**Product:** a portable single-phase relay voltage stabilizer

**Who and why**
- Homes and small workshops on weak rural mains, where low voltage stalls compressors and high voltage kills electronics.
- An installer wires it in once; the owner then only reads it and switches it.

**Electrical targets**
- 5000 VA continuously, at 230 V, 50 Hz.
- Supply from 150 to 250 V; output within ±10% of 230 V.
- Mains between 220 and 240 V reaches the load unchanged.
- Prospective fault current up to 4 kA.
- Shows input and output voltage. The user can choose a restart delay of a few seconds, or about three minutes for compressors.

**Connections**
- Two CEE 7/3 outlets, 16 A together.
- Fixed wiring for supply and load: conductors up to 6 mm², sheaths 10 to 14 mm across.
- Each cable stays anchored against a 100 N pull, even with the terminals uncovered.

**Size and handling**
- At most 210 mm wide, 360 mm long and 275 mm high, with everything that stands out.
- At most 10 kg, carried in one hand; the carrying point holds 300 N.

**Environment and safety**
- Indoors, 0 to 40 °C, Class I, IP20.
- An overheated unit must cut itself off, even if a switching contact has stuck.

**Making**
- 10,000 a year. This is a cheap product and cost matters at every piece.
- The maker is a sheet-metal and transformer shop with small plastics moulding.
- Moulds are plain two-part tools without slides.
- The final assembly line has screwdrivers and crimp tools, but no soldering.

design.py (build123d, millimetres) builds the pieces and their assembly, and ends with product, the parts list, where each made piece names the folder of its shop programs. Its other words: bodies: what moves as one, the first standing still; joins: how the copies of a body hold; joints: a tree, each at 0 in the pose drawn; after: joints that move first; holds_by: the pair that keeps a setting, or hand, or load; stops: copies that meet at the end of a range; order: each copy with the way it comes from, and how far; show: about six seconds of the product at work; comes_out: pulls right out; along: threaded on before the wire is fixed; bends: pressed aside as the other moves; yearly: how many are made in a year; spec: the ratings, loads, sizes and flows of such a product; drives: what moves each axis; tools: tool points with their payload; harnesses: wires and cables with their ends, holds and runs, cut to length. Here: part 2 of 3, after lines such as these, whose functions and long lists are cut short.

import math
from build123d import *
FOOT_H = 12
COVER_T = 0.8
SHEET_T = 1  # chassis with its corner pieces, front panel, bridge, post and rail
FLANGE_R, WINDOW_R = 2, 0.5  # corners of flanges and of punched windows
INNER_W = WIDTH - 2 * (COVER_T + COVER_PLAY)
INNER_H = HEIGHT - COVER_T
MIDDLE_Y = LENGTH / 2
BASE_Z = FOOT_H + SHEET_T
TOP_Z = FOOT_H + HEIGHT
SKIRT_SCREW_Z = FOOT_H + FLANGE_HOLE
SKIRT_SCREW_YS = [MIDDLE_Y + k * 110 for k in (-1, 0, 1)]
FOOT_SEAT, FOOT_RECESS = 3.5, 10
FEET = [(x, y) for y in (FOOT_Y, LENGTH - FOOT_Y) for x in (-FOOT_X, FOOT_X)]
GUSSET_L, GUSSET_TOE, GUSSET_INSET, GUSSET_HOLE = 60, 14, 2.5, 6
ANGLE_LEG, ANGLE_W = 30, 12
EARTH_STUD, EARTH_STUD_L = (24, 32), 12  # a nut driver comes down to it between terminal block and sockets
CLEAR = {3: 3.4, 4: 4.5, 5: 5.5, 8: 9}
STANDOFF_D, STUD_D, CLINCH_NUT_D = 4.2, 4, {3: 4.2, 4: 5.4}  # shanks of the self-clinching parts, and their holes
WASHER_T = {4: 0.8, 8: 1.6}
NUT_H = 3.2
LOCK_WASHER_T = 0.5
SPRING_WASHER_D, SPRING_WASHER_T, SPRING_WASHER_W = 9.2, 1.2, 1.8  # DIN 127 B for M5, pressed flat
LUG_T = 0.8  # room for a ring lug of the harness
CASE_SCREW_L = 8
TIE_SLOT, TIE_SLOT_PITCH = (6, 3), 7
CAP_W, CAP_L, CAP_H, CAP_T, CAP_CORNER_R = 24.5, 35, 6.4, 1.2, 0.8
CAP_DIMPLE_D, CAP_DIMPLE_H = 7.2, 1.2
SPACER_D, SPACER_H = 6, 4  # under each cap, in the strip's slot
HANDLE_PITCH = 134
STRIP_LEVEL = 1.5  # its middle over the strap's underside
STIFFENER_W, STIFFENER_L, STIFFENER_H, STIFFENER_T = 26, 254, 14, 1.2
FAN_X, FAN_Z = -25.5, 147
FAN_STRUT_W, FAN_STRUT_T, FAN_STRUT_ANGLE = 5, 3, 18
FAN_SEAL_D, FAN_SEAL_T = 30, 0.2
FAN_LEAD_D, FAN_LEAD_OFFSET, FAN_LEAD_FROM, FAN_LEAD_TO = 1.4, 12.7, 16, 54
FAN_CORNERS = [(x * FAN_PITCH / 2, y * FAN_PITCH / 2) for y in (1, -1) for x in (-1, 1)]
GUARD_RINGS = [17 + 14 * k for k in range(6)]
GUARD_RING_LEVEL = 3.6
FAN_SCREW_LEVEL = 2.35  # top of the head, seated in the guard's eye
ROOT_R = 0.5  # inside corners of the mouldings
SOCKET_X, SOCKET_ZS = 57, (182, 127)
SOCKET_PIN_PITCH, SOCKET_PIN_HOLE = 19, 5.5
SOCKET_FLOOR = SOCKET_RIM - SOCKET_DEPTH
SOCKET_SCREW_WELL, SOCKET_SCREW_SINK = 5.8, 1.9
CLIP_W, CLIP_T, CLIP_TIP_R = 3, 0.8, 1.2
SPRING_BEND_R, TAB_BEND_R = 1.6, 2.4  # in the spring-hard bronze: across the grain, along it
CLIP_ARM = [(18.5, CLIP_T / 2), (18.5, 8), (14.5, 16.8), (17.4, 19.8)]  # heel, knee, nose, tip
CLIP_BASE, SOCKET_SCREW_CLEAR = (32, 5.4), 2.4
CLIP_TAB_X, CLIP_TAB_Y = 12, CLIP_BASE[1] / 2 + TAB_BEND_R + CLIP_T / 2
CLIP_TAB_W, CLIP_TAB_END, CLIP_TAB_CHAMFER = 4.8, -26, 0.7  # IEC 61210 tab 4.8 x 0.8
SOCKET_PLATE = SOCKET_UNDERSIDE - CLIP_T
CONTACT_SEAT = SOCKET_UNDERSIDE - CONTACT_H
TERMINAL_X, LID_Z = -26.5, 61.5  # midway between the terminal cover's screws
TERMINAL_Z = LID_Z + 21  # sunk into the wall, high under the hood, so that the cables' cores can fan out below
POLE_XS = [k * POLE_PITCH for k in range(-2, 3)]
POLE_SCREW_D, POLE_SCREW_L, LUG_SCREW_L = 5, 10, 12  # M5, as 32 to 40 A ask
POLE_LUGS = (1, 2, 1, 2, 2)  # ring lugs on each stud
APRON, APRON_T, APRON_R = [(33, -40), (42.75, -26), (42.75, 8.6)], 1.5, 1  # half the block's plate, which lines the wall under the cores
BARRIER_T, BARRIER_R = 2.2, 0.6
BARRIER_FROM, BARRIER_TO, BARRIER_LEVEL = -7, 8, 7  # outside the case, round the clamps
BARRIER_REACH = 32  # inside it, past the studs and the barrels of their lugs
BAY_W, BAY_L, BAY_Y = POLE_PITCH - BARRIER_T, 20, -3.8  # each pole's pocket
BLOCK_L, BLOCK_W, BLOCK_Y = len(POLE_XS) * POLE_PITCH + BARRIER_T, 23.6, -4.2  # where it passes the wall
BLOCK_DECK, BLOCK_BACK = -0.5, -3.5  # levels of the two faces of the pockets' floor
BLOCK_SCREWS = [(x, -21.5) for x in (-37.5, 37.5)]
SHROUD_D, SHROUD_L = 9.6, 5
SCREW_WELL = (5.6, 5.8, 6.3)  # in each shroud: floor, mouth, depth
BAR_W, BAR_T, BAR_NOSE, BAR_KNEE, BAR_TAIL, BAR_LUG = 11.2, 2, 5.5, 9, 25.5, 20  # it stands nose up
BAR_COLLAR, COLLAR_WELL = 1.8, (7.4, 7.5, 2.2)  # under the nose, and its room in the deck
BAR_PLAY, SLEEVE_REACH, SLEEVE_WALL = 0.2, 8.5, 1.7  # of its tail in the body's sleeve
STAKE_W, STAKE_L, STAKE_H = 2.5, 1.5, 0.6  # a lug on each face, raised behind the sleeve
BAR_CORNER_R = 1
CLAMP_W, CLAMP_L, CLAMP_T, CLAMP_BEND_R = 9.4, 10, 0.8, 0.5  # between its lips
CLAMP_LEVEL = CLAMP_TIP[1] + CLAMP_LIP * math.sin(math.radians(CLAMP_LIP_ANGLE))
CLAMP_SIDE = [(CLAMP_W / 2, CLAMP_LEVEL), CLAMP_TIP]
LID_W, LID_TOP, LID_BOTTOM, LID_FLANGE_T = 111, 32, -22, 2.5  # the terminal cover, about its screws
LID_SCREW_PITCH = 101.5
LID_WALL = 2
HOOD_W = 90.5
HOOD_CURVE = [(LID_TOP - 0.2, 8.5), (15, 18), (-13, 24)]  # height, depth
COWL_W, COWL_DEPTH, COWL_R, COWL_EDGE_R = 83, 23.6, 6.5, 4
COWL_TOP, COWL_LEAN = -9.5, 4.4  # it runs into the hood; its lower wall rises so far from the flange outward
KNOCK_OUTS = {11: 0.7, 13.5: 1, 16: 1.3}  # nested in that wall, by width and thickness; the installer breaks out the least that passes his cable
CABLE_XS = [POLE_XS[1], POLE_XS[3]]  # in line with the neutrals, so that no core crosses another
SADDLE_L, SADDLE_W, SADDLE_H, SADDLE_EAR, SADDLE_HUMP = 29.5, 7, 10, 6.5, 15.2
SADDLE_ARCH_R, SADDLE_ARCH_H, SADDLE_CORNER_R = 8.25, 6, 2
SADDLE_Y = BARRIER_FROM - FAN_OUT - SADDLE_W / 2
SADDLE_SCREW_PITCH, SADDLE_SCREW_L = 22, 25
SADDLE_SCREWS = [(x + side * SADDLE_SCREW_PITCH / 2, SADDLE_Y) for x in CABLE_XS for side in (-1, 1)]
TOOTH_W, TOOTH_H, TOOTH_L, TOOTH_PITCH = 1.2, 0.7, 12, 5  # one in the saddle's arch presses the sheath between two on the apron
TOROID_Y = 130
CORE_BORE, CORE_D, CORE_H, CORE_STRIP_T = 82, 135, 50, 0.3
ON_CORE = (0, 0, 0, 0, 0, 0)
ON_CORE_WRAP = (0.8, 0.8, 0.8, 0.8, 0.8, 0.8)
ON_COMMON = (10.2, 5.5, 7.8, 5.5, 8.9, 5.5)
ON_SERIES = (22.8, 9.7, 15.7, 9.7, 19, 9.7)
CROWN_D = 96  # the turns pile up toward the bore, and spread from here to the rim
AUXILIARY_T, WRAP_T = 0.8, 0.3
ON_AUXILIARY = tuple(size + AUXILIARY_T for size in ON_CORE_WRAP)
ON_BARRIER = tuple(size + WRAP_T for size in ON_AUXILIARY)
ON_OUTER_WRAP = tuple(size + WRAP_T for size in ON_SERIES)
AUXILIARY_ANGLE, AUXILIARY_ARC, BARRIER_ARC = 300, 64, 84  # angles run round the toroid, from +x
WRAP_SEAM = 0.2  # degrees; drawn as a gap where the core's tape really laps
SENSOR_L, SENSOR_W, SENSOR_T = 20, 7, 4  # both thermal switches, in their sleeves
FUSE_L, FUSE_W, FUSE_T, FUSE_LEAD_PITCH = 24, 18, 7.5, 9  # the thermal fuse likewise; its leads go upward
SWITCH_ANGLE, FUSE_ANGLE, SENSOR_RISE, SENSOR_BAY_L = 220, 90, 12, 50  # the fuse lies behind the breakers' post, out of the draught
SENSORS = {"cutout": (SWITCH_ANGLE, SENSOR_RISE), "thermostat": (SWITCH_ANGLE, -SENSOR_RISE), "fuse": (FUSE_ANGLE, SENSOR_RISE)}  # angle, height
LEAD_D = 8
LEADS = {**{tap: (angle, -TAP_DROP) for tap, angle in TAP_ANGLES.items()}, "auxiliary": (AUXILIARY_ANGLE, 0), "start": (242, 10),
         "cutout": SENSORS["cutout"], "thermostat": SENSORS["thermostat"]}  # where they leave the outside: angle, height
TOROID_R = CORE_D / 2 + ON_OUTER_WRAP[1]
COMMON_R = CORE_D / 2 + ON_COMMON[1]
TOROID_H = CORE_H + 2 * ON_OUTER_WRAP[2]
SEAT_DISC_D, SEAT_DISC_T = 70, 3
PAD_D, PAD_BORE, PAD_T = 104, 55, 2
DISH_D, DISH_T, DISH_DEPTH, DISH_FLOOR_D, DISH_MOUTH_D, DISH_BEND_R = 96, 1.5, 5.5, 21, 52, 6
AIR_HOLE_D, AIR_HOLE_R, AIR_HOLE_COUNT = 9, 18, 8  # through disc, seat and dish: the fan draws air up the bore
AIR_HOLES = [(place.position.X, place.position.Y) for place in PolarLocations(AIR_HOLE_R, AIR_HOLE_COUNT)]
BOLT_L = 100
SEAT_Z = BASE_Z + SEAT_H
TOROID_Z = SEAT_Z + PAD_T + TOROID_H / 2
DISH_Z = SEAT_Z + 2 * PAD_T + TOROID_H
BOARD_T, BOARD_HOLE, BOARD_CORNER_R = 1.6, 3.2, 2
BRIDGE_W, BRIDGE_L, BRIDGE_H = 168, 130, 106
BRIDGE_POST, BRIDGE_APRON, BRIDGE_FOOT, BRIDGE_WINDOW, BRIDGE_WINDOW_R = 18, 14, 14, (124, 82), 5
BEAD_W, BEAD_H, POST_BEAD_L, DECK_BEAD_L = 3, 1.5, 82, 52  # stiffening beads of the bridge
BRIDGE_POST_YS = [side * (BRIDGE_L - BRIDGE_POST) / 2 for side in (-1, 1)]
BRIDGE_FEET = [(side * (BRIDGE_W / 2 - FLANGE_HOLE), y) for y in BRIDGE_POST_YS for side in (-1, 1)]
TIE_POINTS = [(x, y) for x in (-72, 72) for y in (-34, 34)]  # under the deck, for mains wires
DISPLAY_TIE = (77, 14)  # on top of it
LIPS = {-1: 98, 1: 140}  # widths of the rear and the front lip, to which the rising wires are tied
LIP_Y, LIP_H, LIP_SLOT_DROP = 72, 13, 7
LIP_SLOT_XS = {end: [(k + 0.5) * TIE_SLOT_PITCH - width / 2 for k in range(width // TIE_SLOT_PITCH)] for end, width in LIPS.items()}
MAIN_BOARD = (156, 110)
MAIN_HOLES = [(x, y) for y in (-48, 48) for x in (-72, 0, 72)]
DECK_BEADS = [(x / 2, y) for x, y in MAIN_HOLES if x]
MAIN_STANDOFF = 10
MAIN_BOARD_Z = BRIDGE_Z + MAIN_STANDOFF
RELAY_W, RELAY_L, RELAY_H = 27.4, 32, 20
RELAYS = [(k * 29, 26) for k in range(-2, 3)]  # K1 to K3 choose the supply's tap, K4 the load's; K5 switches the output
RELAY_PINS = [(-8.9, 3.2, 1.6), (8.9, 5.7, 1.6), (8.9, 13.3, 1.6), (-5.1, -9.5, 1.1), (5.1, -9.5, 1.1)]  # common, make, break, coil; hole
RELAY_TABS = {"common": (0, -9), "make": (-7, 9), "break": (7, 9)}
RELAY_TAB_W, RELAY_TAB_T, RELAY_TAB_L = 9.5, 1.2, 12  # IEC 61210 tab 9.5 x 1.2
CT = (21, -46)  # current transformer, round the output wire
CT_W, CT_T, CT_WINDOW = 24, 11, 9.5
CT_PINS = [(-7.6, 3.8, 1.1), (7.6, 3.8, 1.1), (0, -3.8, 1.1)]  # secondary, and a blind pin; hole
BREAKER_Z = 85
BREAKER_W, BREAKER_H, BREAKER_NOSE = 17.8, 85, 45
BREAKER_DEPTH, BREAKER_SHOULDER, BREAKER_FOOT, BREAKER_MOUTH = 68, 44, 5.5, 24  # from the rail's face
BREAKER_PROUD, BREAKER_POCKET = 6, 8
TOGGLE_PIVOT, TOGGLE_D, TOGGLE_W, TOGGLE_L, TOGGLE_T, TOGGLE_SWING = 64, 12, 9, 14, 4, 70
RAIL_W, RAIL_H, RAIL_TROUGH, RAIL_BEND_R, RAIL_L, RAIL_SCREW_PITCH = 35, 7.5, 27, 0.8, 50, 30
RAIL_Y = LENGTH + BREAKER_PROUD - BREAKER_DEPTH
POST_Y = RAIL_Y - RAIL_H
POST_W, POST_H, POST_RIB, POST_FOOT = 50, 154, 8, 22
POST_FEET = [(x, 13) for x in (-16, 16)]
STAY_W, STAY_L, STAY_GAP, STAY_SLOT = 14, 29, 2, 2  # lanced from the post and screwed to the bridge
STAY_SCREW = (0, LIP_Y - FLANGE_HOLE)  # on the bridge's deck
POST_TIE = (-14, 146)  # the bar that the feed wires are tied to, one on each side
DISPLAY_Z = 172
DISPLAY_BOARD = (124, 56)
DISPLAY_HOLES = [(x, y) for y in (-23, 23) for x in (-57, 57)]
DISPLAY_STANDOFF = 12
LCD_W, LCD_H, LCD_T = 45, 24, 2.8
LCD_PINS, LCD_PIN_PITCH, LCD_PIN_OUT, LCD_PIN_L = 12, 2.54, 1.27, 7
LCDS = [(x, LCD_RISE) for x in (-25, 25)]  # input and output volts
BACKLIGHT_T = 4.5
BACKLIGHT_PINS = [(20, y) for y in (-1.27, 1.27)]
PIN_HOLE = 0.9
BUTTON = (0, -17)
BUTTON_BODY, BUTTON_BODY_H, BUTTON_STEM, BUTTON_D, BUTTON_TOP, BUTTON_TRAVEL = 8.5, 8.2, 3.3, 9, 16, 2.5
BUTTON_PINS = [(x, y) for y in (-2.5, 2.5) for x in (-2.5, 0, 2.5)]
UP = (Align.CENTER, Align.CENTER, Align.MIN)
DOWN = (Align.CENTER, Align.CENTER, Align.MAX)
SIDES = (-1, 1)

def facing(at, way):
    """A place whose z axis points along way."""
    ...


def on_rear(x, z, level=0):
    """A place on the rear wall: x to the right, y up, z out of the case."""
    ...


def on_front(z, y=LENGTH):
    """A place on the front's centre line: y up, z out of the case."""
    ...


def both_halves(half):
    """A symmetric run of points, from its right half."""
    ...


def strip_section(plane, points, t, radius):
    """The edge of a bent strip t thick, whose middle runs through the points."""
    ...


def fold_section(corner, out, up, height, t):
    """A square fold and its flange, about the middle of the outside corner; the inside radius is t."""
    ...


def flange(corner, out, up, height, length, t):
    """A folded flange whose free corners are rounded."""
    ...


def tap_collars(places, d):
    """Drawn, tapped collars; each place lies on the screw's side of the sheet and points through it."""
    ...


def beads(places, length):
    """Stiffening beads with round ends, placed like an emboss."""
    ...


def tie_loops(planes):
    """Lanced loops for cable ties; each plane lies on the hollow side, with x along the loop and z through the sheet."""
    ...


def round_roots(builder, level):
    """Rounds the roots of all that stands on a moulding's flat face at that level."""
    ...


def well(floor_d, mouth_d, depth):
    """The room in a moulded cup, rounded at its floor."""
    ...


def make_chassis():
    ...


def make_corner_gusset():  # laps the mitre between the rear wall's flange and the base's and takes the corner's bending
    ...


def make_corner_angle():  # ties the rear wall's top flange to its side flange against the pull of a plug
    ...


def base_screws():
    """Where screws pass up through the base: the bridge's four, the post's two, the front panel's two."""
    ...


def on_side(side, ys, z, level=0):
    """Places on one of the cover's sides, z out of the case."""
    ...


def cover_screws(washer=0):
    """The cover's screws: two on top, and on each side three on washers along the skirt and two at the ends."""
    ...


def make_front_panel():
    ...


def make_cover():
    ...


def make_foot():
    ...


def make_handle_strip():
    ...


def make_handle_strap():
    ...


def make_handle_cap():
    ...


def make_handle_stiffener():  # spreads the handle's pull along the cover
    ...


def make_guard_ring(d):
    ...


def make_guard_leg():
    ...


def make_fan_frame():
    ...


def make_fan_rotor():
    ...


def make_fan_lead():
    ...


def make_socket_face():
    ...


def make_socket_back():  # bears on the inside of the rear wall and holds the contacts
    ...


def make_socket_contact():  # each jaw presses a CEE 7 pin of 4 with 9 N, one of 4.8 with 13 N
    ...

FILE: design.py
def make_earth_clip():  # CEE 7/3 side contacts, 29 apart at rest; each presses a plug, 32 over its earth strips, with 5.6 N
    t = CLIP_T
    with BuildPart() as clip:
        extrude(strip_section(Plane.XZ, both_halves(CLIP_ARM), t, SPRING_BEND_R), CLIP_W / 2, both=True)
        fillet(clip.edges().filter_by(lambda edge: math.isclose(edge.length, t, abs_tol=1e-4)).group_by(Axis.Z)[-1], CLIP_TIP_R)
        Box(*CLIP_BASE, t, align=UP)
        extrude(strip_section(Plane.YZ.offset(CLIP_TAB_X), [(0, t / 2), (CLIP_TAB_Y, t / 2), (CLIP_TAB_Y, CLIP_TAB_END - SOCKET_PLATE)], t, TAB_BEND_R), CLIP_TAB_W / 2, both=True)
        chamfer(clip.edges().filter_by(Axis.Y).group_by(Axis.Z)[0], CLIP_TAB_CHAMFER)
        Hole(SOCKET_SCREW_CLEAR / 2)
    return clip.part


# ---- Terminals


def bar_section():
    level = BLOCK_DECK + BAR_T / 2
    return strip_section(Plane.YZ, [(-BAR_NOSE, level), (BAR_KNEE, level), (BAR_KNEE, -BAR_TAIL)], BAR_T, BAR_T)


def unstaked_bar():
    """A terminal bar as it is stamped: tapped M5 for the installer's screw outside, and inside for the screw that stands as the harness's stud."""
    with BuildPart() as bar:
        extrude(bar_section(), BAR_W / 2, both=True)
        fillet(bar.edges().filter_by(Axis.Y).group_by(Axis.Z)[0] + bar.edges().filter_by(Axis.Z).group_by(Axis.Y)[0], BAR_CORNER_R)
        with Locations((0, 0, BLOCK_DECK + BAR_T)):
            Cylinder((POLE_SCREW_D + BAR_T) / 2, BAR_T + BAR_COLLAR, align=DOWN)
            Cylinder(POLE_SCREW_D / 2, BAR_T + BAR_COLLAR, align=DOWN, mode=Mode.SUBTRACT)
        with Locations(facing((0, BAR_KNEE, -BAR_LUG), (0, 1, 0))):
            Cylinder(POLE_SCREW_D / 2, BAR_T, mode=Mode.SUBTRACT)
    return bar.part


def make_terminal_bar():
    with BuildPart() as bar:
        add(unstaked_bar())
        for side in SIDES:
            for start, rise, mode in ((SLEEVE_REACH, STAKE_H, Mode.ADD), (SLEEVE_REACH + STAKE_L, -STAKE_H, Mode.SUBTRACT)):  # the lug, and the nick that it comes from
                with BuildSketch(Plane((0, BAR_KNEE + side * BAR_T / 2, -start), x_dir=(0, 0, -1), z_dir=(side, 0, 0))) as wedge:
                    Polygon((0, 0), (STAKE_L, 0), (0, rise), align=None)
                extrude(wedge.sketch, STAKE_W / 2, both=True, mode=mode)
    return bar.part


def bend_room():
    """The pocket in the terminal body's deck for a bar's bend."""
    with BuildPart() as room:
        Box(BAR_W + BAR_PLAY + ROOT_R, 2 * BAR_T + BAR_PLAY + ROOT_R, BAR_T, align=DOWN)
        fillet(room.edges() - room.edges().group_by(Axis.Z)[-1], ROOT_R / 2)
    return room.part


def clamp_bay():
    """A pole's pocket outside the case, for its bar and clamp."""
    with BuildPart() as bay:
        with BuildSketch(Plane.XY.offset(BLOCK_DECK)):
            with Locations((0, BAY_Y)):
                RectangleRounded(BAY_W, BAY_L, 2 * ROOT_R)
        extrude(amount=BARRIER_LEVEL - BLOCK_DECK, taper=-1)
        fillet(bay.edges().group_by(Axis.Z)[0], ROOT_R)
    return bay.part


def stud_bay():
    """A pole's channel inside the case, for its stud and lugs; it takes a socket spanner."""
    with BuildPart() as bay:
        with BuildSketch(Plane.XZ) as channel:
            with Locations((0, -BARRIER_REACH)):
                Trapezoid(BAY_W + 0.6, BARRIER_REACH + BLOCK_BACK, 89.4, align=(Align.CENTER, Align.MIN))
            fillet(channel.vertices().group_by(Axis.Y)[-1], ROOT_R)
        extrude(amount=BLOCK_W, both=True)
    return bay.part


def make_terminal_body():  # leads five bars through the rear wall, with barriers on both sides of it, and beds the two cables
    poles = [(x, 0) for x in POLE_XS]
    with BuildPart() as body:
        with BuildSketch() as apron:
            Polygon(*both_halves(APRON), align=None)
            fillet(apron.vertices(), APRON_R)
        extrude(amount=APRON_T, taper=1)
        with BuildSketch(Plane.XY.offset(APRON_T)):
            with Locations((0, (BARRIER_FROM + BARRIER_TO) / 2)):
                RectangleRounded(BLOCK_L, BARRIER_TO - BARRIER_FROM, BARRIER_R)
        extrude(amount=BARRIER_LEVEL - APRON_T, taper=1)
        round_roots(body, APRON_T)
        with BuildSketch(Plane.XY.offset(APRON_T)):  # teeth under the saddles
            with Locations(*[(x, SADDLE_Y) for x in CABLE_XS]):
                with GridLocations(0, TOOTH_PITCH, 1, 2):
                    SlotOverall(TOOTH_L, TOOTH_W)
        extrude(amount=TOOTH_H, taper=10)
        with BuildSketch():
            with Locations((0, BLOCK_Y)):
                RectangleRounded(BLOCK_L, BLOCK_W, BARRIER_R)
        extrude(amount=-BARRIER_REACH, taper=0.6)
        with Locations(*poles):
            add([clamp_bay(), stud_bay()], mode=Mode.SUBTRACT)
            with Locations((0, 0, BLOCK_BACK)):  # shrouds round the screws' tips
                Cone(SHROUD_D / 2, SHROUD_D / 2 + 0.1, SHROUD_L, align=DOWN)
        fillet(body.edges().filter_by(GeomType.CIRCLE).filter_by_position(Axis.Z, BLOCK_BACK - 0.01, BLOCK_BACK + 0.01), ROOT_R)
        with BuildSketch(Plane.XY.offset(BLOCK_BACK)):  # sleeve round the bars' tails
            with Locations((0, -BAR_KNEE)):
                Rectangle(BLOCK_L - BARRIER_T, BAR_T + 2 * SLEEVE_WALL)
        extrude(amount=-SLEEVE_REACH - BLOCK_BACK, taper=1)
        with Locations(*poles):
            with Locations((0, -BAR_KNEE, BLOCK_DECK)):
                Box(BAR_W + BAR_PLAY, BAR_T + BAR_PLAY, BAR_TAIL, align=DOWN, mode=Mode.SUBTRACT)
                with Locations((0, BAR_T / 2)):
                    add(bend_room(), mode=Mode.SUBTRACT)
            for floor_d, mouth_d, depth in (SCREW_WELL, COLLAR_WELL):
                with Locations((0, 0, BLOCK_DECK - depth)):
                    add(well(floor_d, mouth_d, depth), mode=Mode.SUBTRACT)
        with Locations(*BLOCK_SCREWS, *SADDLE_SCREWS):
            Hole(CLEAR[3] / 2)
    return body.part


def saddle_arch(height, length):
    """The way of a cable under its saddle."""
    with BuildPart() as arch:
        with Locations((0, 0, height - SADDLE_ARCH_R)):
            Cylinder(SADDLE_ARCH_R, length, rotation=(90, 0, 0))
    return arch.part


def make_cable_saddle():
    with BuildPart() as saddle:
        with BuildSketch():
            RectangleRounded(SADDLE_L, SADDLE_W, SADDLE_CORNER_R)
        extrude(amount=SADDLE_H, taper=1)
        with BuildSketch(Plane.XZ):  # the screws' heads lie under its crown
            with Locations((0, SADDLE_EAR)):
                with GridLocations(SADDLE_HUMP + SADDLE_L, 0, 2, 1):
                    Trapezoid(SADDLE_L + 1, SADDLE_H, 93, align=(Align.CENTER, Align.MIN))
        extrude(amount=SADDLE_W, both=True, mode=Mode.SUBTRACT)
        fillet(saddle.edges().filter_by(Axis.Y).filter_by_position(Axis.Z, SADDLE_EAR - 0.01, SADDLE_EAR + 0.01), ROOT_R)
        fillet(saddle.edges().group_by(Axis.Z)[-1], 2 * ROOT_R)
        add(saddle_arch(SADDLE_ARCH_H - TOOTH_H, SADDLE_W), mode=Mode.SUBTRACT)
        with GridLocations(0, SADDLE_W + TOOTH_W, 1, 2):
            add(saddle_arch(SADDLE_ARCH_H, SADDLE_W), mode=Mode.SUBTRACT)
        with GridLocations(SADDLE_SCREW_PITCH, 0, 2, 1):
            Hole(CLEAR[3] / 2)
    return saddle.part


def make_terminal_clamp():  # the barriers keep it from turning
    with BuildPart() as clamp:
        extrude(strip_section(Plane.XZ, both_halves(CLAMP_SIDE), CLAMP_T, CLAMP_BEND_R), CLAMP_L / 2, both=True)
        Hole(CLEAR[POLE_SCREW_D] / 2)
    return clamp.part


def hood_body(inset):
    """The terminal cover's curved hood; with an inset, the room inside it."""
    (top, top_depth), (waist, waist_depth), (bottom, depth) = HOOD_CURVE
    with BuildPart() as hood:
        with BuildSketch(Plane.YZ):
            with BuildLine():
                curve = ThreePointArc((top - inset, top_depth - inset / 2), (waist, waist_depth - inset), (bottom + inset, depth - inset))
                Polyline(curve @ 1, (bottom + inset - 0.4, 0), (LID_TOP - inset, 0), curve @ 0)
            make_face()
        extrude(amount=HOOD_W, both=True)
        with BuildSketch(Plane.XZ):
            Trapezoid(HOOD_W - 2 * inset, depth + 2, 89, align=(Align.CENTER, Align.MIN))
        extrude(amount=LID_W, both=True, mode=Mode.INTERSECT)
        fillet(hood.edges().filter_by_position(Axis.Z, 1, depth + 2), 2.5 - inset)
    return hood.part


def cowl_body(inset):
    """The cowl under the hood, over the cables' saddles; with an inset, the room inside it."""
    with BuildPart() as cowl:
        for level in (0, COWL_DEPTH - inset):
            bottom = LID_BOTTOM + inset + COWL_LEAN * level / COWL_DEPTH
            with BuildSketch(Plane.XY.offset(level)) as plan:
                with Locations((0, COWL_TOP)):
                    Rectangle(COWL_W - 2 * (inset + level * math.tan(math.radians(1))), COWL_TOP - bottom, align=(Align.CENTER, Align.MAX))
                fillet(plan.vertices().group_by(Axis.Y)[0], COWL_R - inset)
        loft(ruled=True)
        fillet(cowl.edges().group_by(Axis.Z)[-1].sort_by(Axis.Y)[:-1], COWL_EDGE_R - inset)
    return cowl.part


def knock_outs():
    """The stepped recesses inside the cowl's lower wall, behind the skins that shut the two cable mouths."""
    with BuildPart() as recesses:
        for width, skin in KNOCK_OUTS.items():
            with BuildPart(mode=Mode.PRIVATE) as recess:
                with BuildSketch(Plane.XZ) as arches:
                    with Locations(*[(x, 0) for x in CABLE_XS]):
                        Trapezoid(width + 0.5, APRON_T + width, 89, align=(Align.CENTER, Align.MIN))
                    fillet(arches.vertices().group_by(Axis.Y)[-1], width / 2 - 0.5)
                extrude(amount=-LID_BOTTOM)
                add(cowl_body(skin), mode=Mode.INTERSECT)
            add(recess.part)
    return recesses.part


def make_terminal_cover():
    with BuildPart() as cover:
        with BuildSketch():
            with Locations((0, (LID_TOP + LID_BOTTOM) / 2)):
                RectangleRounded(LID_W, LID_TOP - LID_BOTTOM, 2)
            with Locations((0, LID_BOTTOM)):  # the cowl's lower wall stands on the rear wall itself
                Rectangle(COWL_W - COWL_R, 2 * (COWL_TOP - LID_BOTTOM), mode=Mode.SUBTRACT)
        extrude(amount=LID_FLANGE_T)
        add([hood_body(0), cowl_body(0)])
        add([hood_body(LID_WALL), cowl_body(LID_WALL)], mode=Mode.SUBTRACT)
        add(knock_outs(), mode=Mode.SUBTRACT)
        with GridLocations(LID_SCREW_PITCH, 0, 2, 1):
            Hole(CLEAR[4] / 2)
    return cover.part


# ---- Transformer


def layer_outline(layer):
    """The toroid's half section over one of its layers."""
    bore, outside, crown, rim, inner_r, outer_r = layer
    face = [(CORE_BORE / 2 - bore, CORE_H / 2 + crown), (CROWN_D / 2, CORE_H / 2 + crown), (CORE_D / 2 + outside, CORE_H / 2 + rim)]
    with BuildSketch() as outline:
        Polygon(*[(r, -z) for r, z in face], *reversed(face), align=None)
        if inner_r:
            fillet(outline.vertices().group_by(Axis.X)[0], inner_r)
            fillet(outline.vertices().group_by(Axis.X)[-1], outer_r)
    return outline.sketch


def layer_section(under, over, angle=0):
    with BuildSketch(Plane.XZ.rotated((0, 0, angle))) as section:
        add(layer_outline(over))
        add(layer_outline(under), mode=Mode.SUBTRACT)
    return section.sketch


def sector(over, arc, angle=AUXILIARY_ANGLE):
    """All that lies on the core's wrap, up to a layer, in one part of the ring."""
    with BuildPart() as band:
        revolve(layer_section(ON_CORE_WRAP, over, angle - arc / 2), Axis.Z, arc)
    return band.part


def on_toroid(angle, z, r=TOROID_R):
    """A place on the toroid's outside, y up and z pointing outward."""
    return Rot(0, 0, angle) * facing((r, 0, z), (1, 0, 0))


def lead_ways(leads):
    """Parts a layer where the leads from under it come out."""
    with Locations(*[on_toroid(*LEADS[lead]) for lead in leads]):
        Cylinder(LEAD_D / 2, ON_OUTER_WRAP[1], align=DOWN, mode=Mode.SUBTRACT)


def fuse_bay():
    """Parts a layer round the thermal fuse, and on over the toroid's shoulder for its leads."""
    with Locations(on_toroid(FUSE_ANGLE, SENSOR_RISE - FUSE_L / 2, COMMON_R + FUSE_T)):
        Box(FUSE_W, TOROID_H, FUSE_T + 1, align=(Align.CENTER, Align.MIN, Align.MAX), mode=Mode.SUBTRACT)


def make_core():
    with BuildPart() as core:
        Cylinder(CORE_D / 2, CORE_H)
        Hole(CORE_BORE / 2)
    return core.part


def make_core_wrap():
    with BuildPart() as wrap:
        revolve(layer_section(ON_CORE, ON_CORE_WRAP), Axis.Z, 360 - WRAP_SEAM)
    return wrap.part


def make_auxiliary_winding():  # 24 V for the main board, in one close layer
    return sector(ON_AUXILIARY, AUXILIARY_ARC, 0)


def make_barrier_wrap():  # parts the control supply from the mains windings
    with BuildPart() as wrap:
        add(sector(ON_BARRIER, BARRIER_ARC))
        add(sector(ON_AUXILIARY, AUXILIARY_ARC), mode=Mode.SUBTRACT)
        lead_ways(["auxiliary"])
    return wrap.part


def make_common_winding():  # neutral to the 144 V tap; its slight bulge over the auxiliary winding is left out
    with BuildPart() as winding:
        revolve(layer_section(ON_CORE_WRAP, ON_COMMON), Axis.Z)
        add(sector(ON_BARRIER, BARRIER_ARC), mode=Mode.SUBTRACT)
        lead_ways(["auxiliary"])
    return winding.part


def make_series_winding():  # the 144 V to the 230 V tap; its turns part round the thermal switches, the fuse and the leads from under it
    with BuildPart() as winding:
        revolve(layer_section(ON_COMMON, ON_SERIES), Axis.Z)
        with Locations(on_toroid(SWITCH_ANGLE, 0)):
            Box(SENSOR_W, SENSOR_BAY_L, ON_OUTER_WRAP[1], align=DOWN, mode=Mode.SUBTRACT)
        fuse_bay()
        lead_ways(["auxiliary", "start"])
    return winding.part


def make_outer_wrap():
    with BuildPart() as wrap:
        with Locations(on_toroid(*SENSORS["fuse"], COMMON_R)):  # it binds the thermal fuse down
            Box(FUSE_W + 2 * WRAP_T, FUSE_L + 2 * WRAP_T, FUSE_T + WRAP_T, align=UP)
        Cylinder(TOROID_R - WRAP_T, TOROID_H, mode=Mode.SUBTRACT)
        revolve(layer_section(ON_SERIES, ON_OUTER_WRAP), Axis.Z)
        fuse_bay()
        lead_ways(LEADS)
    return wrap.part


def make_transformer_pad():
    with BuildPart() as pad:
        Cylinder(PAD_D / 2, PAD_T, align=UP)
        Hole(PAD_BORE / 2)
    return pad.part


def make_seat_disc():  # carries the bolt's pull, set to 700 N, out to the lower pad
    with BuildPart() as disc:
        Cylinder(SEAT_DISC_D / 2, SEAT_DISC_T, align=UP)
        Hole(CLEAR[8] / 2)
        with Locations(*AIR_HOLES):
            Hole(AIR_HOLE_D / 2)
    return disc.part


def dish_section(bore, d):
    rim, floor = DISH_T / 2, DISH_T / 2 - DISH_DEPTH
    return strip_section(Plane.XZ, [(bore / 2, floor), (DISH_FLOOR_D / 2, floor), (DISH_MOUTH_D / 2, rim), (d / 2, rim)], DISH_T, DISH_BEND_R)


def make_clamp_dish():
    with BuildPart() as dish:
        revolve(dish_section(CLEAR[8], DISH_D), Axis.Z)
        with Locations(*AIR_HOLES):
            Hole(AIR_HOLE_D / 2)
    return dish.part


def make_thermal_switch(length, width, t):  # bedded on the common winding, in a double sleeve that parts it from the turns
    with BuildPart() as switch:
        Box(width, length, 2 * t)
        fillet(switch.edges().group_by(Axis.Z)[-1], 1.2)
        with Locations((0, 0, -COMMON_R)):
            Cylinder(COMMON_R, length, rotation=(90, 0, 0), mode=Mode.SUBTRACT)
    return switch.part


# ---- Boards and switchgear


def make_board_bridge():
    t = SHEET_T
    with BuildPart() as bridge:
        with BuildSketch(Plane.XY.offset(BRIDGE_H)) as deck:
            Rectangle(BRIDGE_W - 4 * t, BRIDGE_L)
            for end, width in LIPS.items():
                with Locations((0, end * (LIP_Y / 2 - t))):
                    Rectangle(width, LIP_Y - 2 * t)
            fillet([corner for corner in deck.vertices() if abs(corner.Y) < LIP_Y - 3 * t and abs(corner.X) < BRIDGE_W / 2 - 3 * t], FLANGE_R)
            RectangleRounded(*BRIDGE_WINDOW, BRIDGE_WINDOW_R, mode=Mode.SUBTRACT)
            with Locations(*MAIN_HOLES):
                Circle(STANDOFF_D / 2, mode=Mode.SUBTRACT)
        extrude(amount=-t)
        for end, width in LIPS.items():
            add(flange((0, end * LIP_Y, BRIDGE_H), (0, end, 0), (0, 0, -1), LIP_H, width, t))
            with BuildSketch(Plane(facing((0, end * LIP_Y, BRIDGE_H - LIP_SLOT_DROP), (0, end, 0)))):
                with Locations(*[(x, 0) for x in LIP_SLOT_XS[end]]):
                    SlotOverall(*TIE_SLOT, rotation=90)
            extrude(amount=-t, mode=Mode.SUBTRACT)
        for side in SIDES:
            x = side * BRIDGE_W / 2
            extrude(fold_section((x, 0, BRIDGE_H), (side, 0, 0), (0, 0, -1), BRIDGE_H - 2 * t, t), BRIDGE_L / 2, both=True)
            for y in BRIDGE_POST_YS:
                add(flange((x, y, 0), (0, 0, -1), (-side, 0, 0), BRIDGE_FOOT, BRIDGE_POST, t))
            beads([Plane((x, y, BRIDGE_H / 2), x_dir=(0, 0, 1), z_dir=(-side, 0, 0)).location for y in BRIDGE_POST_YS], POST_BEAD_L)
        beads([facing((x, y, BRIDGE_H), (0, 0, -1)) for x, y in DECK_BEADS], DECK_BEAD_L)
        with BuildSketch(Plane.YZ):  # the air passes between the posts
            RectangleRounded(BRIDGE_L - 2 * BRIDGE_POST, 2 * (BRIDGE_H - BRIDGE_APRON), BRIDGE_WINDOW_R)
        extrude(amount=BRIDGE_W, both=True, mode=Mode.SUBTRACT)
        tap_collars([Pos(x, y) for x, y in BRIDGE_FEET] + [facing((*STAY_SCREW, BRIDGE_H), (0, 0, -1))], 4)
        tie_loops([Plane((x, y, BRIDGE_H), x_dir=(0, 1, 0), z_dir=(0, 0, -1)) for x, y in TIE_POINTS] + [Plane((*DISPLAY_TIE, BRIDGE_H - t), x_dir=(0, 1, 0), z_dir=(0, 0, 1))])
    return bridge.part


def make_main_board():
    with BuildPart() as board:
        with BuildSketch():
            RectangleRounded(*MAIN_BOARD, BOARD_CORNER_R)
            with Locations(*MAIN_HOLES):
                Circle(BOARD_HOLE / 2, mode=Mode.SUBTRACT)
            for places, pins in ((RELAYS, RELAY_PINS), ([CT], CT_PINS)):
                for x, y, hole in pins:
                    with Locations(*[(at + x, row + y) for at, row in places]):
                        Circle(hole / 2, mode=Mode.SUBTRACT)
        extrude(amount=BOARD_T)
    return board.part


def make_relay():
    with BuildPart() as relay:
        Box(RELAY_W, RELAY_L, RELAY_H, align=UP)
        fillet(relay.edges().filter_by(Axis.Z), 1)
        with BuildSketch(Plane.XY.offset(RELAY_H)):  # barriers between the tabs
            Rectangle(RELAY_W - 2, 1.2)
            Rectangle(1.2, RELAY_L / 2 - 1, align=(Align.CENTER, Align.MIN))
        extrude(amount=RELAY_TAB_L - 2)
        with Locations(*[(x, y, RELAY_H) for x, y in RELAY_TABS.values()]):
            Box(RELAY_TAB_W, RELAY_TAB_T, RELAY_TAB_L, align=UP)
        chamfer(relay.edges().filter_by(Axis.Y).group_by(Axis.Z)[-1], 0.9)
        for x, y, hole in RELAY_PINS:
            with Locations((x, y)):
                Cylinder(hole / 2 - 0.1, 3.6, align=DOWN)
    return relay.part


def make_current_transformer():
    with BuildPart() as case:
        with BuildSketch(Plane.XZ):
            with Locations((0, CT_W / 2)):
                Rectangle(CT_W, CT_W / 2, align=(Align.CENTER, Align.MAX))
                Circle(CT_W / 2)
                Circle(CT_WINDOW / 2, mode=Mode.SUBTRACT)
        extrude(amount=CT_T / 2, both=True)
        for x, y, hole in CT_PINS:
            with Locations((x, y)):
                Cylinder(hole / 2 - 0.1, 3.6, align=DOWN)
    return case.part

def make_breaker_post():
    t, bend = SHEET_T, 2 * SHEET_T
    with BuildPart() as post:
        with Locations((0, -t, bend)):
            Box(POST_W - 2 * bend, t, POST_H - bend, align=(Align.CENTER, Align.MIN, Align.MIN))
        add(flange((0, -t, 0), (0, 0, -1), (0, 1, 0), POST_FOOT, POST_W - 2 * bend, t))
        for side in SIDES:
            add(flange((side * POST_W / 2, 0, (POST_H + bend) / 2), (side, 0, 0), (0, -1, 0), POST_RIB, POST_H - bend, t))
        tap_collars([Pos(x, y) for x, y in POST_FEET] + [facing((side * RAIL_SCREW_PITCH / 2, 0, BREAKER_Z - BASE_Z), (0, -1, 0)) for side in SIDES], 4)
        with BuildSketch(Plane.XZ):
            with Locations(POST_TIE):
                with GridLocations(TIE_SLOT_PITCH, 0, 2, 1):
                    SlotOverall(*TIE_SLOT, rotation=90)
            with Locations((0, BRIDGE_H - t)):
                RectangleRounded(STAY_W + 2 * STAY_GAP, STAY_L + STAY_GAP, WINDOW_R, align=(Align.CENTER, Align.MIN))
        extrude(amount=t, mode=Mode.SUBTRACT)
        add(flange((0, 0, BRIDGE_H + t), (0, 0, 1), (0, -1, 0), STAY_L, STAY_W, t))
        with BuildSketch(Plane.XY.offset(BRIDGE_H)):
            with Locations((0, TOROID_Y + STAY_SCREW[1] - POST_Y)):
                SlotCenterToCenter(STAY_SLOT, CLEAR[4], rotation=90)
        extrude(amount=t, mode=Mode.SUBTRACT)
    return post.part


def make_breaker_rail():  # EN 60715 top hat, its face on z = 0
    t = SHEET_T
    half = [((RAIL_TROUGH - t) / 2, t / 2 - RAIL_H), ((RAIL_TROUGH - t) / 2, -t / 2), (RAIL_W / 2, -t / 2)]
    with BuildPart() as rail:
        extrude(strip_section(Plane.YZ, both_halves(half), t, RAIL_BEND_R), RAIL_L / 2, both=True)
        with GridLocations(RAIL_SCREW_PITCH, 0, 2, 1):
            Hole(CLEAR[4] / 2)
    return rail.part


def make_breaker_case():
    with BuildPart() as case:
        with Locations((0, 0, -BREAKER_FOOT)):
            Box(BREAKER_W, BREAKER_H, BREAKER_SHOULDER + BREAKER_FOOT, align=UP)
        Box(BREAKER_W, BREAKER_NOSE, BREAKER_DEPTH, align=UP)
        Box(BREAKER_W, RAIL_W - 3, BREAKER_FOOT, align=DOWN, mode=Mode.SUBTRACT)  # EN 60715 foot
        Box(BREAKER_W, RAIL_W + 0.2, SHEET_T + 0.2, align=DOWN, mode=Mode.SUBTRACT)
        with Locations((0, 0, BREAKER_MOUTH)):
            with GridLocations(0, BREAKER_H, 1, 2):
                Box(9, 2 * BREAKER_POCKET, 8, mode=Mode.SUBTRACT)
        with Locations((0, 0, BREAKER_SHOULDER)):  # wells of the terminal screws
            with GridLocations(0, BREAKER_H - 14, 1, 2):
                Hole(3.5, 6)
        with BuildSketch(Plane.YZ):  # the toggle's well, whose ends stop it
            with Locations((0, TOGGLE_PIVOT)):
                Circle(TOGGLE_D / 2 + 0.2)
                with PolarLocations(0, 2, 90 - TOGGLE_SWING / 2, 2 * TOGGLE_SWING):
                    Rectangle(TOGGLE_L, TOGGLE_T, align=(Align.MIN, Align.CENTER))
        extrude(amount=TOGGLE_W / 2 + 0.2, both=True, mode=Mode.SUBTRACT)
        with Locations((0, 0, TOGGLE_PIVOT)):
            Cylinder(1.55, TOGGLE_W + 4.2, rotation=(0, 90, 0), mode=Mode.SUBTRACT)
    return case.part


def make_breaker_toggle():
    with BuildPart() as toggle:
        Box(TOGGLE_W, TOGGLE_T, TOGGLE_L, align=UP)
        fillet(toggle.edges().filter_by(Axis.X).group_by(Axis.Z)[-1], 1.2)
        Cylinder(TOGGLE_D / 2, TOGGLE_W, rotation=(0, 90, 0))
        Cylinder(1.5, TOGGLE_W + 4, rotation=(0, 90, 0))
    return toggle.part


def lcd_pins():
    return [((k - (LCD_PINS - 1) / 2) * LCD_PIN_PITCH, -LCD_H / 2 - LCD_PIN_OUT) for k in range(LCD_PINS)]


def make_display_board():  # its top side faces the front panel
    with BuildPart() as board:
        with BuildSketch():
            RectangleRounded(*DISPLAY_BOARD, BOARD_CORNER_R)
            with Locations(*DISPLAY_HOLES):
                Circle(BOARD_HOLE / 2, mode=Mode.SUBTRACT)
            with Locations(*LCDS):
                with Locations(*lcd_pins(), *BACKLIGHT_PINS):
                    Circle(PIN_HOLE / 2, mode=Mode.SUBTRACT)
            with Locations(BUTTON):
                with Locations(*BUTTON_PINS):
                    Circle(PIN_HOLE / 2, mode=Mode.SUBTRACT)
        extrude(amount=BOARD_T)
    return board.part


def make_lcd_glass():
    with BuildPart() as glass:
        Box(LCD_W, LCD_H, LCD_T, align=UP)
        with Locations(*[(x, y - 0.15, LCD_T / 2) for x, y in lcd_pins()]):
            Box(0.6, 0.3, LCD_PIN_L + LCD_T / 2, align=(Align.CENTER, Align.MIN, Align.MAX))
            Box(0.6, 2 * LCD_PIN_OUT, LCD_T / 2, align=(Align.CENTER, Align.MIN, Align.MAX))
    return glass.part


def make_backlight():
    with BuildPart() as light:
        Box(LCD_W, LCD_H, BACKLIGHT_T, align=UP)
        with Locations(*BACKLIGHT_PINS):
            Cylinder(0.3, 3, align=DOWN)
    return light.part


def make_button_body():
    with BuildPart() as body:
        Box(BUTTON_BODY, BUTTON_BODY, BUTTON_BODY_H, align=UP)
        with Locations((0, 0, BUTTON_BODY_H)):
            Box(BUTTON_STEM + 0.2, BUTTON_STEM + 0.2, 3, mode=Mode.SUBTRACT)
        with Locations((0, 0, BUTTON_BODY_H - 0.7)):  # room for the stem's foot
            Box(BUTTON_STEM + 1.2, BUTTON_STEM + 1.2, BUTTON_TRAVEL + 1.1, align=DOWN, mode=Mode.SUBTRACT)
        with Locations(*BUTTON_PINS):
            Box(0.6, 0.3, 3.5, align=DOWN)
    return body.part


def make_button_stem():
    cap_from = BUTTON_BODY_H + BUTTON_TRAVEL + 0.2
    with BuildPart() as stem:
        with Locations((0, 0, cap_from)):
            Cylinder(BUTTON_D / 2, BUTTON_TOP - cap_from, align=UP)
        fillet(stem.edges().sort_by(Axis.Z)[-1], 0.8)
        with Locations((0, 0, BUTTON_BODY_H - 1.75)):
            Box(BUTTON_STEM + 1, BUTTON_STEM + 1, 1, align=UP)
            Box(BUTTON_STEM, BUTTON_STEM, 6, align=UP)
    return stem.part


# ---- Standard parts


def cross_recess(top, span):
    with Locations((0, 0, top)):
        for turn in (0, 90):
            Wedge(span, 0.45 * span, 0.22 * span, 0.35 * span, 0, 0.65 * span, 0.22 * span, rotation=(-90, turn, 0), align=(Align.CENTER, Align.MIN, Align.CENTER), mode=Mode.SUBTRACT)


def make_pan_screw(d, length, head_d, head_h, point=0):
    tip_r, tip_l = (0.1 * d, point) if point else (0.38 * d, 0.12 * d)
    with BuildPart() as screw:
        with BuildSketch(Plane.XZ):
            with BuildLine():
                side = Polyline((0.24 * head_d, head_h), (0, head_h), (0, -length), (tip_r, -length), (d / 2, tip_l - length), (d / 2, 0), (head_d / 2, 0), (head_d / 2, 0.4 * head_h))
                TangentArc(side @ 0, side @ 1, tangent=(1, -0.25))
            make_face()
        revolve(axis=Axis.Z)
        cross_recess(head_h, 0.55 * head_d)
    return screw.part


def make_fan_screw():
    with BuildPart() as screw:
        with BuildSketch(Plane.XZ):
            Polygon((0, 0), (0, -10), (1.9, -10), (2.4, -9), (2.4, -1.3), (3.3, -0.4), (3.3, 0), align=None)
        revolve(axis=Axis.Z)
        cross_recess(0, 4.6)
    return screw.part


def make_hex_bolt(d, length, flats, head_h):
    with BuildPart() as bolt:
        with BuildSketch():
            RegularPolygon(flats / 2, 6, major_radius=False)
        extrude(amount=head_h)
        Cylinder(d / 2, length, align=DOWN)
        chamfer(bolt.edges().sort_by(Axis.Z)[0], 0.6)
    return bolt.part


def make_nut(d, flats, high, collar=0):
    with BuildPart() as nut:
        with BuildSketch():
            RegularPolygon(flats / 2, 6, major_radius=False)
        extrude(amount=high)
        if collar:
            with Locations((0, 0, high)):
                Cone(0.47 * flats, 0.4 * flats, collar, align=UP)
        Hole(d / 2)
    return nut.part


def make_clinch_nut(d, body_d, high):
    with BuildPart() as nut:
        Cylinder(body_d / 2, high, align=UP)
        Cylinder(CLINCH_NUT_D[d] / 2, 0.9, align=DOWN)
        Hole(d / 2)
    return nut.part


def make_spring_washer():
    with BuildPart() as washer:
        Cylinder(SPRING_WASHER_D / 2, SPRING_WASHER_T, align=UP)
        Hole(SPRING_WASHER_D / 2 - SPRING_WASHER_W)
        with Locations((SPRING_WASHER_D / 2, 0, SPRING_WASHER_T / 2)):  # the slanting split
            Box(SPRING_WASHER_D / 2, 0.3, 4 * SPRING_WASHER_T, rotation=(30, 0, 0), mode=Mode.SUBTRACT)
    return washer.part


def make_round(d, high, bore=0):
    """A washer, standoff, stud or disc."""
    with BuildPart() as piece:
        Cylinder(d / 2, high, align=UP)
        if bore:
            Hole(bore / 2)
    return piece.part


# ---- Places

FLIP = Rot(180, 0, 0)
HANDLE = Pos(0, MIDDLE_Y, TOP_Z)
CAPS = [HANDLE * Rot(0, 0, turn) * Pos(0, HANDLE_PITCH / 2) for turn in (180, 0)]
GUARD = on_rear(FAN_X, FAN_Z)
FAN = on_rear(FAN_X, FAN_Z, -SHEET_T)
FAN_LEADS = FAN * Rot(0, 0, FAN_STRUT_ANGLE) * Pos(FAN_LEAD_OFFSET, -FAN_LEAD_FROM, -FAN_LEAD_D)
SOCKETS = [on_rear(SOCKET_X, z) for z in SOCKET_ZS]
CONTACTS = [socket * Rot(0, 0, turn) * Pos(0, SOCKET_PIN_PITCH / 2, CONTACT_SEAT) for socket in SOCKETS for turn in (0, 180)]
BLOCK, LID = on_rear(TERMINAL_X, TERMINAL_Z), on_rear(TERMINAL_X, LID_Z)
POLES = [BLOCK * Pos(x, 0) * Rot(0, 0, 180) for x in POLE_XS]
CLAMP_TOPS = [pole * Pos(0, 0, BLOCK_DECK + BAR_T + CLAMP_LEVEL + CLAMP_T / 2) for pole in POLES]
LUGS = [Pos(TERMINAL_X + x, BAR_LUG, TERMINAL_Z - BAR_KNEE + BAR_T / 2) for x in POLE_XS]
LUG_TOPS = [place * Pos(0, 0, count * LUG_T) for place, count in zip(LUGS, POLE_LUGS)]
LID_SCREWS = [LID * Pos(side * LID_SCREW_PITCH / 2, 0, LID_FLANGE_T) for side in SIDES]
EARTH = Pos(*EARTH_STUD, BASE_Z)
EARTH_LUGS = [EARTH * Pos(0, 0, LOCK_WASHER_T + k * (LOCK_WASHER_T + LUG_T + NUT_H)) for k in range(2)]
TOROID = Pos(0, TOROID_Y, TOROID_Z)
CUT_OUT, THERMOSTAT, FUSE = (TOROID * on_toroid(*place, COMMON_R) for place in SENSORS.values())
DISH_FLOOR = Pos(0, TOROID_Y, DISH_Z + DISH_T - DISH_DEPTH)
BOLT_HEAD = Pos(0, TOROID_Y, SEAT_Z - SHEET_T - SEAT_DISC_T)
MAIN = Pos(0, TOROID_Y, MAIN_BOARD_Z)
CT_PLACE = MAIN * Pos(*CT, BOARD_T)
STAY = Pos(0, TOROID_Y, BASE_Z + BRIDGE_H + SHEET_T) * Pos(*STAY_SCREW)
RAIL = on_front(BREAKER_Z, RAIL_Y)
BREAKER, SOCKET_BREAKER = (Pos(side * BREAKER_W / 2, 0) * RAIL for side in SIDES)
TOGGLE = Pos(0, 0, TOGGLE_PIVOT) * Rot(TOGGLE_SWING / 2, 0, 0)
RAIL_SCREWS = [RAIL * Pos(side * RAIL_SCREW_PITCH / 2, 0, SHEET_T - RAIL_H) for side in SIDES]
FRONT = on_front(DISPLAY_Z)
DISPLAY = FRONT * Pos(0, 0, -DISPLAY_STANDOFF)

if __name__ == "__main__":
    case_screw, short_screw, handle_screw = (make_pan_screw(4, length, 7, 2.6) for length in (CASE_SCREW_L, 6, 14))
    board_screw, socket_screw, fan_screw = make_pan_screw(3, 6, 5.6, 2.4), make_pan_screw(2.2, 9.5, 4.2, 1.8, point=1.8), make_fan_screw()
    washer, lock_washer, spacer = make_round(9, WASHER_T[4], 4.3), make_round(8, LOCK_WASHER_T, 4.3), make_round(SPACER_D, SPACER_H, 4.2)
    nut, locknut, lid_nut, spring_washer = make_nut(4, 7, NUT_H), make_nut(4, 7, NUT_H, 1.8), make_clinch_nut(4, 7.9, 2), make_spring_washer()
    pole_screw, lug_screw = (make_pan_screw(POLE_SCREW_D, length, 9, 3.3) for length in (POLE_SCREW_L, LUG_SCREW_L))
    lug_nut = make_nut(POLE_SCREW_D, 8, 4.7)
    main_standoff, display_standoff = (make_round(STANDOFF_D, high, 3) for high in (MAIN_STANDOFF, DISPLAY_STANDOFF))
    gusset, angle, foot = make_corner_gusset(), make_corner_angle(), make_foot()
    cap, leg, fan_lead, pad = make_handle_cap(), make_guard_leg(), make_fan_lead(), make_transformer_pad()
    socket_face, socket_back, contact, clip = make_socket_face(), make_socket_back(), make_socket_contact(), make_earth_clip()
    bar, clamp, relay, lcd, backlight = make_terminal_bar(), make_terminal_clamp(), make_relay(), make_lcd_glass(), make_backlight()
    saddle, saddle_screw, saddle_nut = make_cable_saddle(), make_pan_screw(3, SADDLE_SCREW_L, 5.6, 2.4), make_clinch_nut(3, 6.3, 1.5)
    sensor = make_thermal_switch(SENSOR_L, SENSOR_W, SENSOR_T)
    breaker_case, toggle = make_breaker_case(), make_breaker_toggle()
    assembly = Compound(children=[
        Pos(0, 0, FOOT_H) * make_chassis(),  # Chassis-1
        *[facing((side * (INNER_W / 2 - 1.5 * SHEET_T), 0, FOOT_H), (1, 0, 0)) * gusset for side in SIDES],  # Corner gusset
        *[Pos(side * (INNER_W / 2 - SHEET_T), GUSSET_INSET + ANGLE_W / 2, FOOT_H + INNER_H - SHEET_T) * Rot(0, 135 + 45 * side, 0) * angle for side in SIDES],  # Corner angle
        on_front(BASE_Z) * make_front_panel(),  # Front panel-1
        HANDLE * make_cover(),  # Cover-1
        *[place * lock_washer for side in SIDES for place in on_side(side, SKIRT_SCREW_YS, SKIRT_SCREW_Z)],  # Cover washer
        *[place * short_screw for place in cover_screws(LOCK_WASHER_T)],  # Cover screw
        *[Pos(x, y, FOOT_H) * FLIP * lock_washer for x, y in base_screws()],  # Base washer
        *[Pos(x, y, FOOT_H - LOCK_WASHER_T) * FLIP * short_screw for x, y in base_screws()],  # Base screw
        *[Pos(x, y) * foot for x, y in FEET],  # Foot
        *[Pos(x, y, FOOT_H - FOOT_SEAT) * FLIP * washer for x, y in FEET],  # Foot washer
        *[Pos(x, y, FOOT_H - FOOT_SEAT - WASHER_T[4]) * FLIP * case_screw for x, y in FEET],  # Foot screw
        HANDLE * Pos(0, 0, STRIP_LEVEL) * make_handle_strip(),  # Handle strip-1
        HANDLE * Pos(0, 0, STRIP_LEVEL) * make_handle_strap(),  # Handle strap-1
        *[place * spacer for place in CAPS],  # Handle spacer
        *[place * cap for place in CAPS],  # Handle cap
        HANDLE * Pos(0, 0, -COVER_T) * make_handle_stiffener(),  # Handle stiffener-1
        *[place * Pos(0, 0, CAP_H - CAP_DIMPLE_H) * handle_screw for place in CAPS],  # Handle screw
        *[place * Pos(0, 0, -COVER_T - STIFFENER_T) * FLIP * locknut for place in CAPS],  # Handle nut
        FAN * make_fan_frame(),  # Fan frame-1
        FAN * make_fan_rotor(),  # Fan rotor-1
        FAN * Pos(0, 0, -FAN_SEAL_T) * make_round(FAN_SEAL_D, FAN_SEAL_T),  # Fan hub foil-1
        FAN_LEADS * Pos(FAN_LEAD_D / 2, 0) * fan_lead,  # Fan plus lead-1
        FAN_LEADS * Pos(-FAN_LEAD_D / 2, 0) * fan_lead,  # Fan minus lead-1
        GUARD * Pos(0, 0, GUARD_RING_LEVEL) * make_guard_ring(GUARD_RINGS[0]),  # Guard ring 17-1
        GUARD * Pos(0, 0, GUARD_RING_LEVEL) * make_guard_ring(GUARD_RINGS[1]),  # Guard ring 31-1
        GUARD * Pos(0, 0, GUARD_RING_LEVEL) * make_guard_ring(GUARD_RINGS[2]),  # Guard ring 45-1
        GUARD * Pos(0, 0, GUARD_RING_LEVEL) * make_guard_ring(GUARD_RINGS[3]),  # Guard ring 59-1
        GUARD * Pos(0, 0, GUARD_RING_LEVEL) * make_guard_ring(GUARD_RINGS[4]),  # Guard ring 73-1
        GUARD * Pos(0, 0, GUARD_RING_LEVEL) * make_guard_ring(GUARD_RINGS[5]),  # Guard ring 87-1
        *[GUARD * Rot(0, 0, turn) * leg for turn in (180, 0)],  # Guard leg
        *[GUARD * Pos(x, y, FAN_SCREW_LEVEL) * Rot(0, 0, 45) * fan_screw for x, y in FAN_CORNERS],  # Fan screw
        *[place * socket_face for place in SOCKETS],  # Socket face
        *[place * socket_back for place in SOCKETS],  # Socket back
        *[place * contact for place in CONTACTS],  # Socket contact
        *[place * Pos(0, 0, SOCKET_PLATE) * clip for place in SOCKETS],  # Earth clip
        *[place * Pos(0, 0, SOCKET_FLOOR - SOCKET_SCREW_SINK) * socket_screw for place in SOCKETS],  # Socket screw
        BLOCK * make_terminal_body(),  # Terminal body-1
        *[place * bar for place in POLES],  # Terminal bar
        *[place * Pos(0, 0, BLOCK_DECK + BAR_T) * clamp for place in POLES],  # Terminal clamp
        *[place * spring_washer for place in CLAMP_TOPS],  # Terminal washer
        *[place * Pos(0, 0, SPRING_WASHER_T) * pole_screw for place in CLAMP_TOPS],  # Terminal screw
        *[place * Pos(0, 0, -BAR_T) * FLIP * lug_screw for place in LUGS],  # Lug screw
        *[place * spring_washer for place in LUG_TOPS],  # Lug washer
        *[place * Pos(0, 0, SPRING_WASHER_T) * lug_nut for place in LUG_TOPS],  # Lug nut
        *[BLOCK * Pos(x, y, APRON_T) * board_screw for x, y in BLOCK_SCREWS],  # Block screw
        *[BLOCK * Pos(x, SADDLE_Y, APRON_T) * saddle for x in CABLE_XS],  # Cable saddle
        *[BLOCK * Pos(x, y, APRON_T + SADDLE_EAR) * saddle_screw for x, y in SADDLE_SCREWS],  # Saddle screw
        *[BLOCK * Pos(x, y, -SHEET_T) * FLIP * saddle_nut for x, y in SADDLE_SCREWS],  # Saddle nut
        LID * make_terminal_cover(),  # Terminal cover-1
        *[place * case_screw for place in LID_SCREWS],  # Terminal cover screw
        *[place * Pos(0, 0, -LID_FLANGE_T - SHEET_T) * FLIP * lid_nut for place in LID_SCREWS],  # Terminal cover nut
        EARTH * Pos(0, 0, -SHEET_T) * make_round(STUD_D, EARTH_STUD_L),  # Earth stud-1
        *[place * Pos(0, 0, -LOCK_WASHER_T) * lock_washer for place in EARTH_LUGS],  # Earth washer
        *[place * Pos(0, 0, LUG_T) * nut for place in EARTH_LUGS],  # Earth nut
        TOROID * make_core(),  # Core-1
        TOROID * make_core_wrap(),  # Core wrap-1
        TOROID * Rot(0, 0, AUXILIARY_ANGLE) * make_auxiliary_winding(),  # Auxiliary winding-1
        TOROID * make_barrier_wrap(),  # Barrier wrap-1
        TOROID * make_common_winding(),  # Common winding-1
        CUT_OUT * sensor,  # Thermal cutout-1
        THERMOSTAT * sensor,  # Fan thermostat-1
        FUSE * make_thermal_switch(FUSE_L, FUSE_W, FUSE_T),  # Thermal fuse-1
        TOROID * make_series_winding(),  # Series winding-1
        TOROID * make_outer_wrap(),  # Outer wrap-1
        *[Pos(0, TOROID_Y, z) * pad for z in (SEAT_Z, DISH_Z - PAD_T)],  # Transformer pad
        Pos(0, TOROID_Y, DISH_Z) * make_clamp_dish(),  # Clamp dish-1
        BOLT_HEAD * FLIP * make_hex_bolt(8, BOLT_L, 13, 5.3),  # Transformer bolt-1
        BOLT_HEAD * make_seat_disc(),  # Seat disc-1
        DISH_FLOOR * make_round(16, WASHER_T[8], 8.4),  # Dish washer-1
        DISH_FLOOR * Pos(0, 0, WASHER_T[8]) * make_nut(8, 13, 6.8, 2.4),  # Transformer nut-1
        Pos(0, TOROID_Y, BASE_Z) * make_board_bridge(),  # Board bridge-1
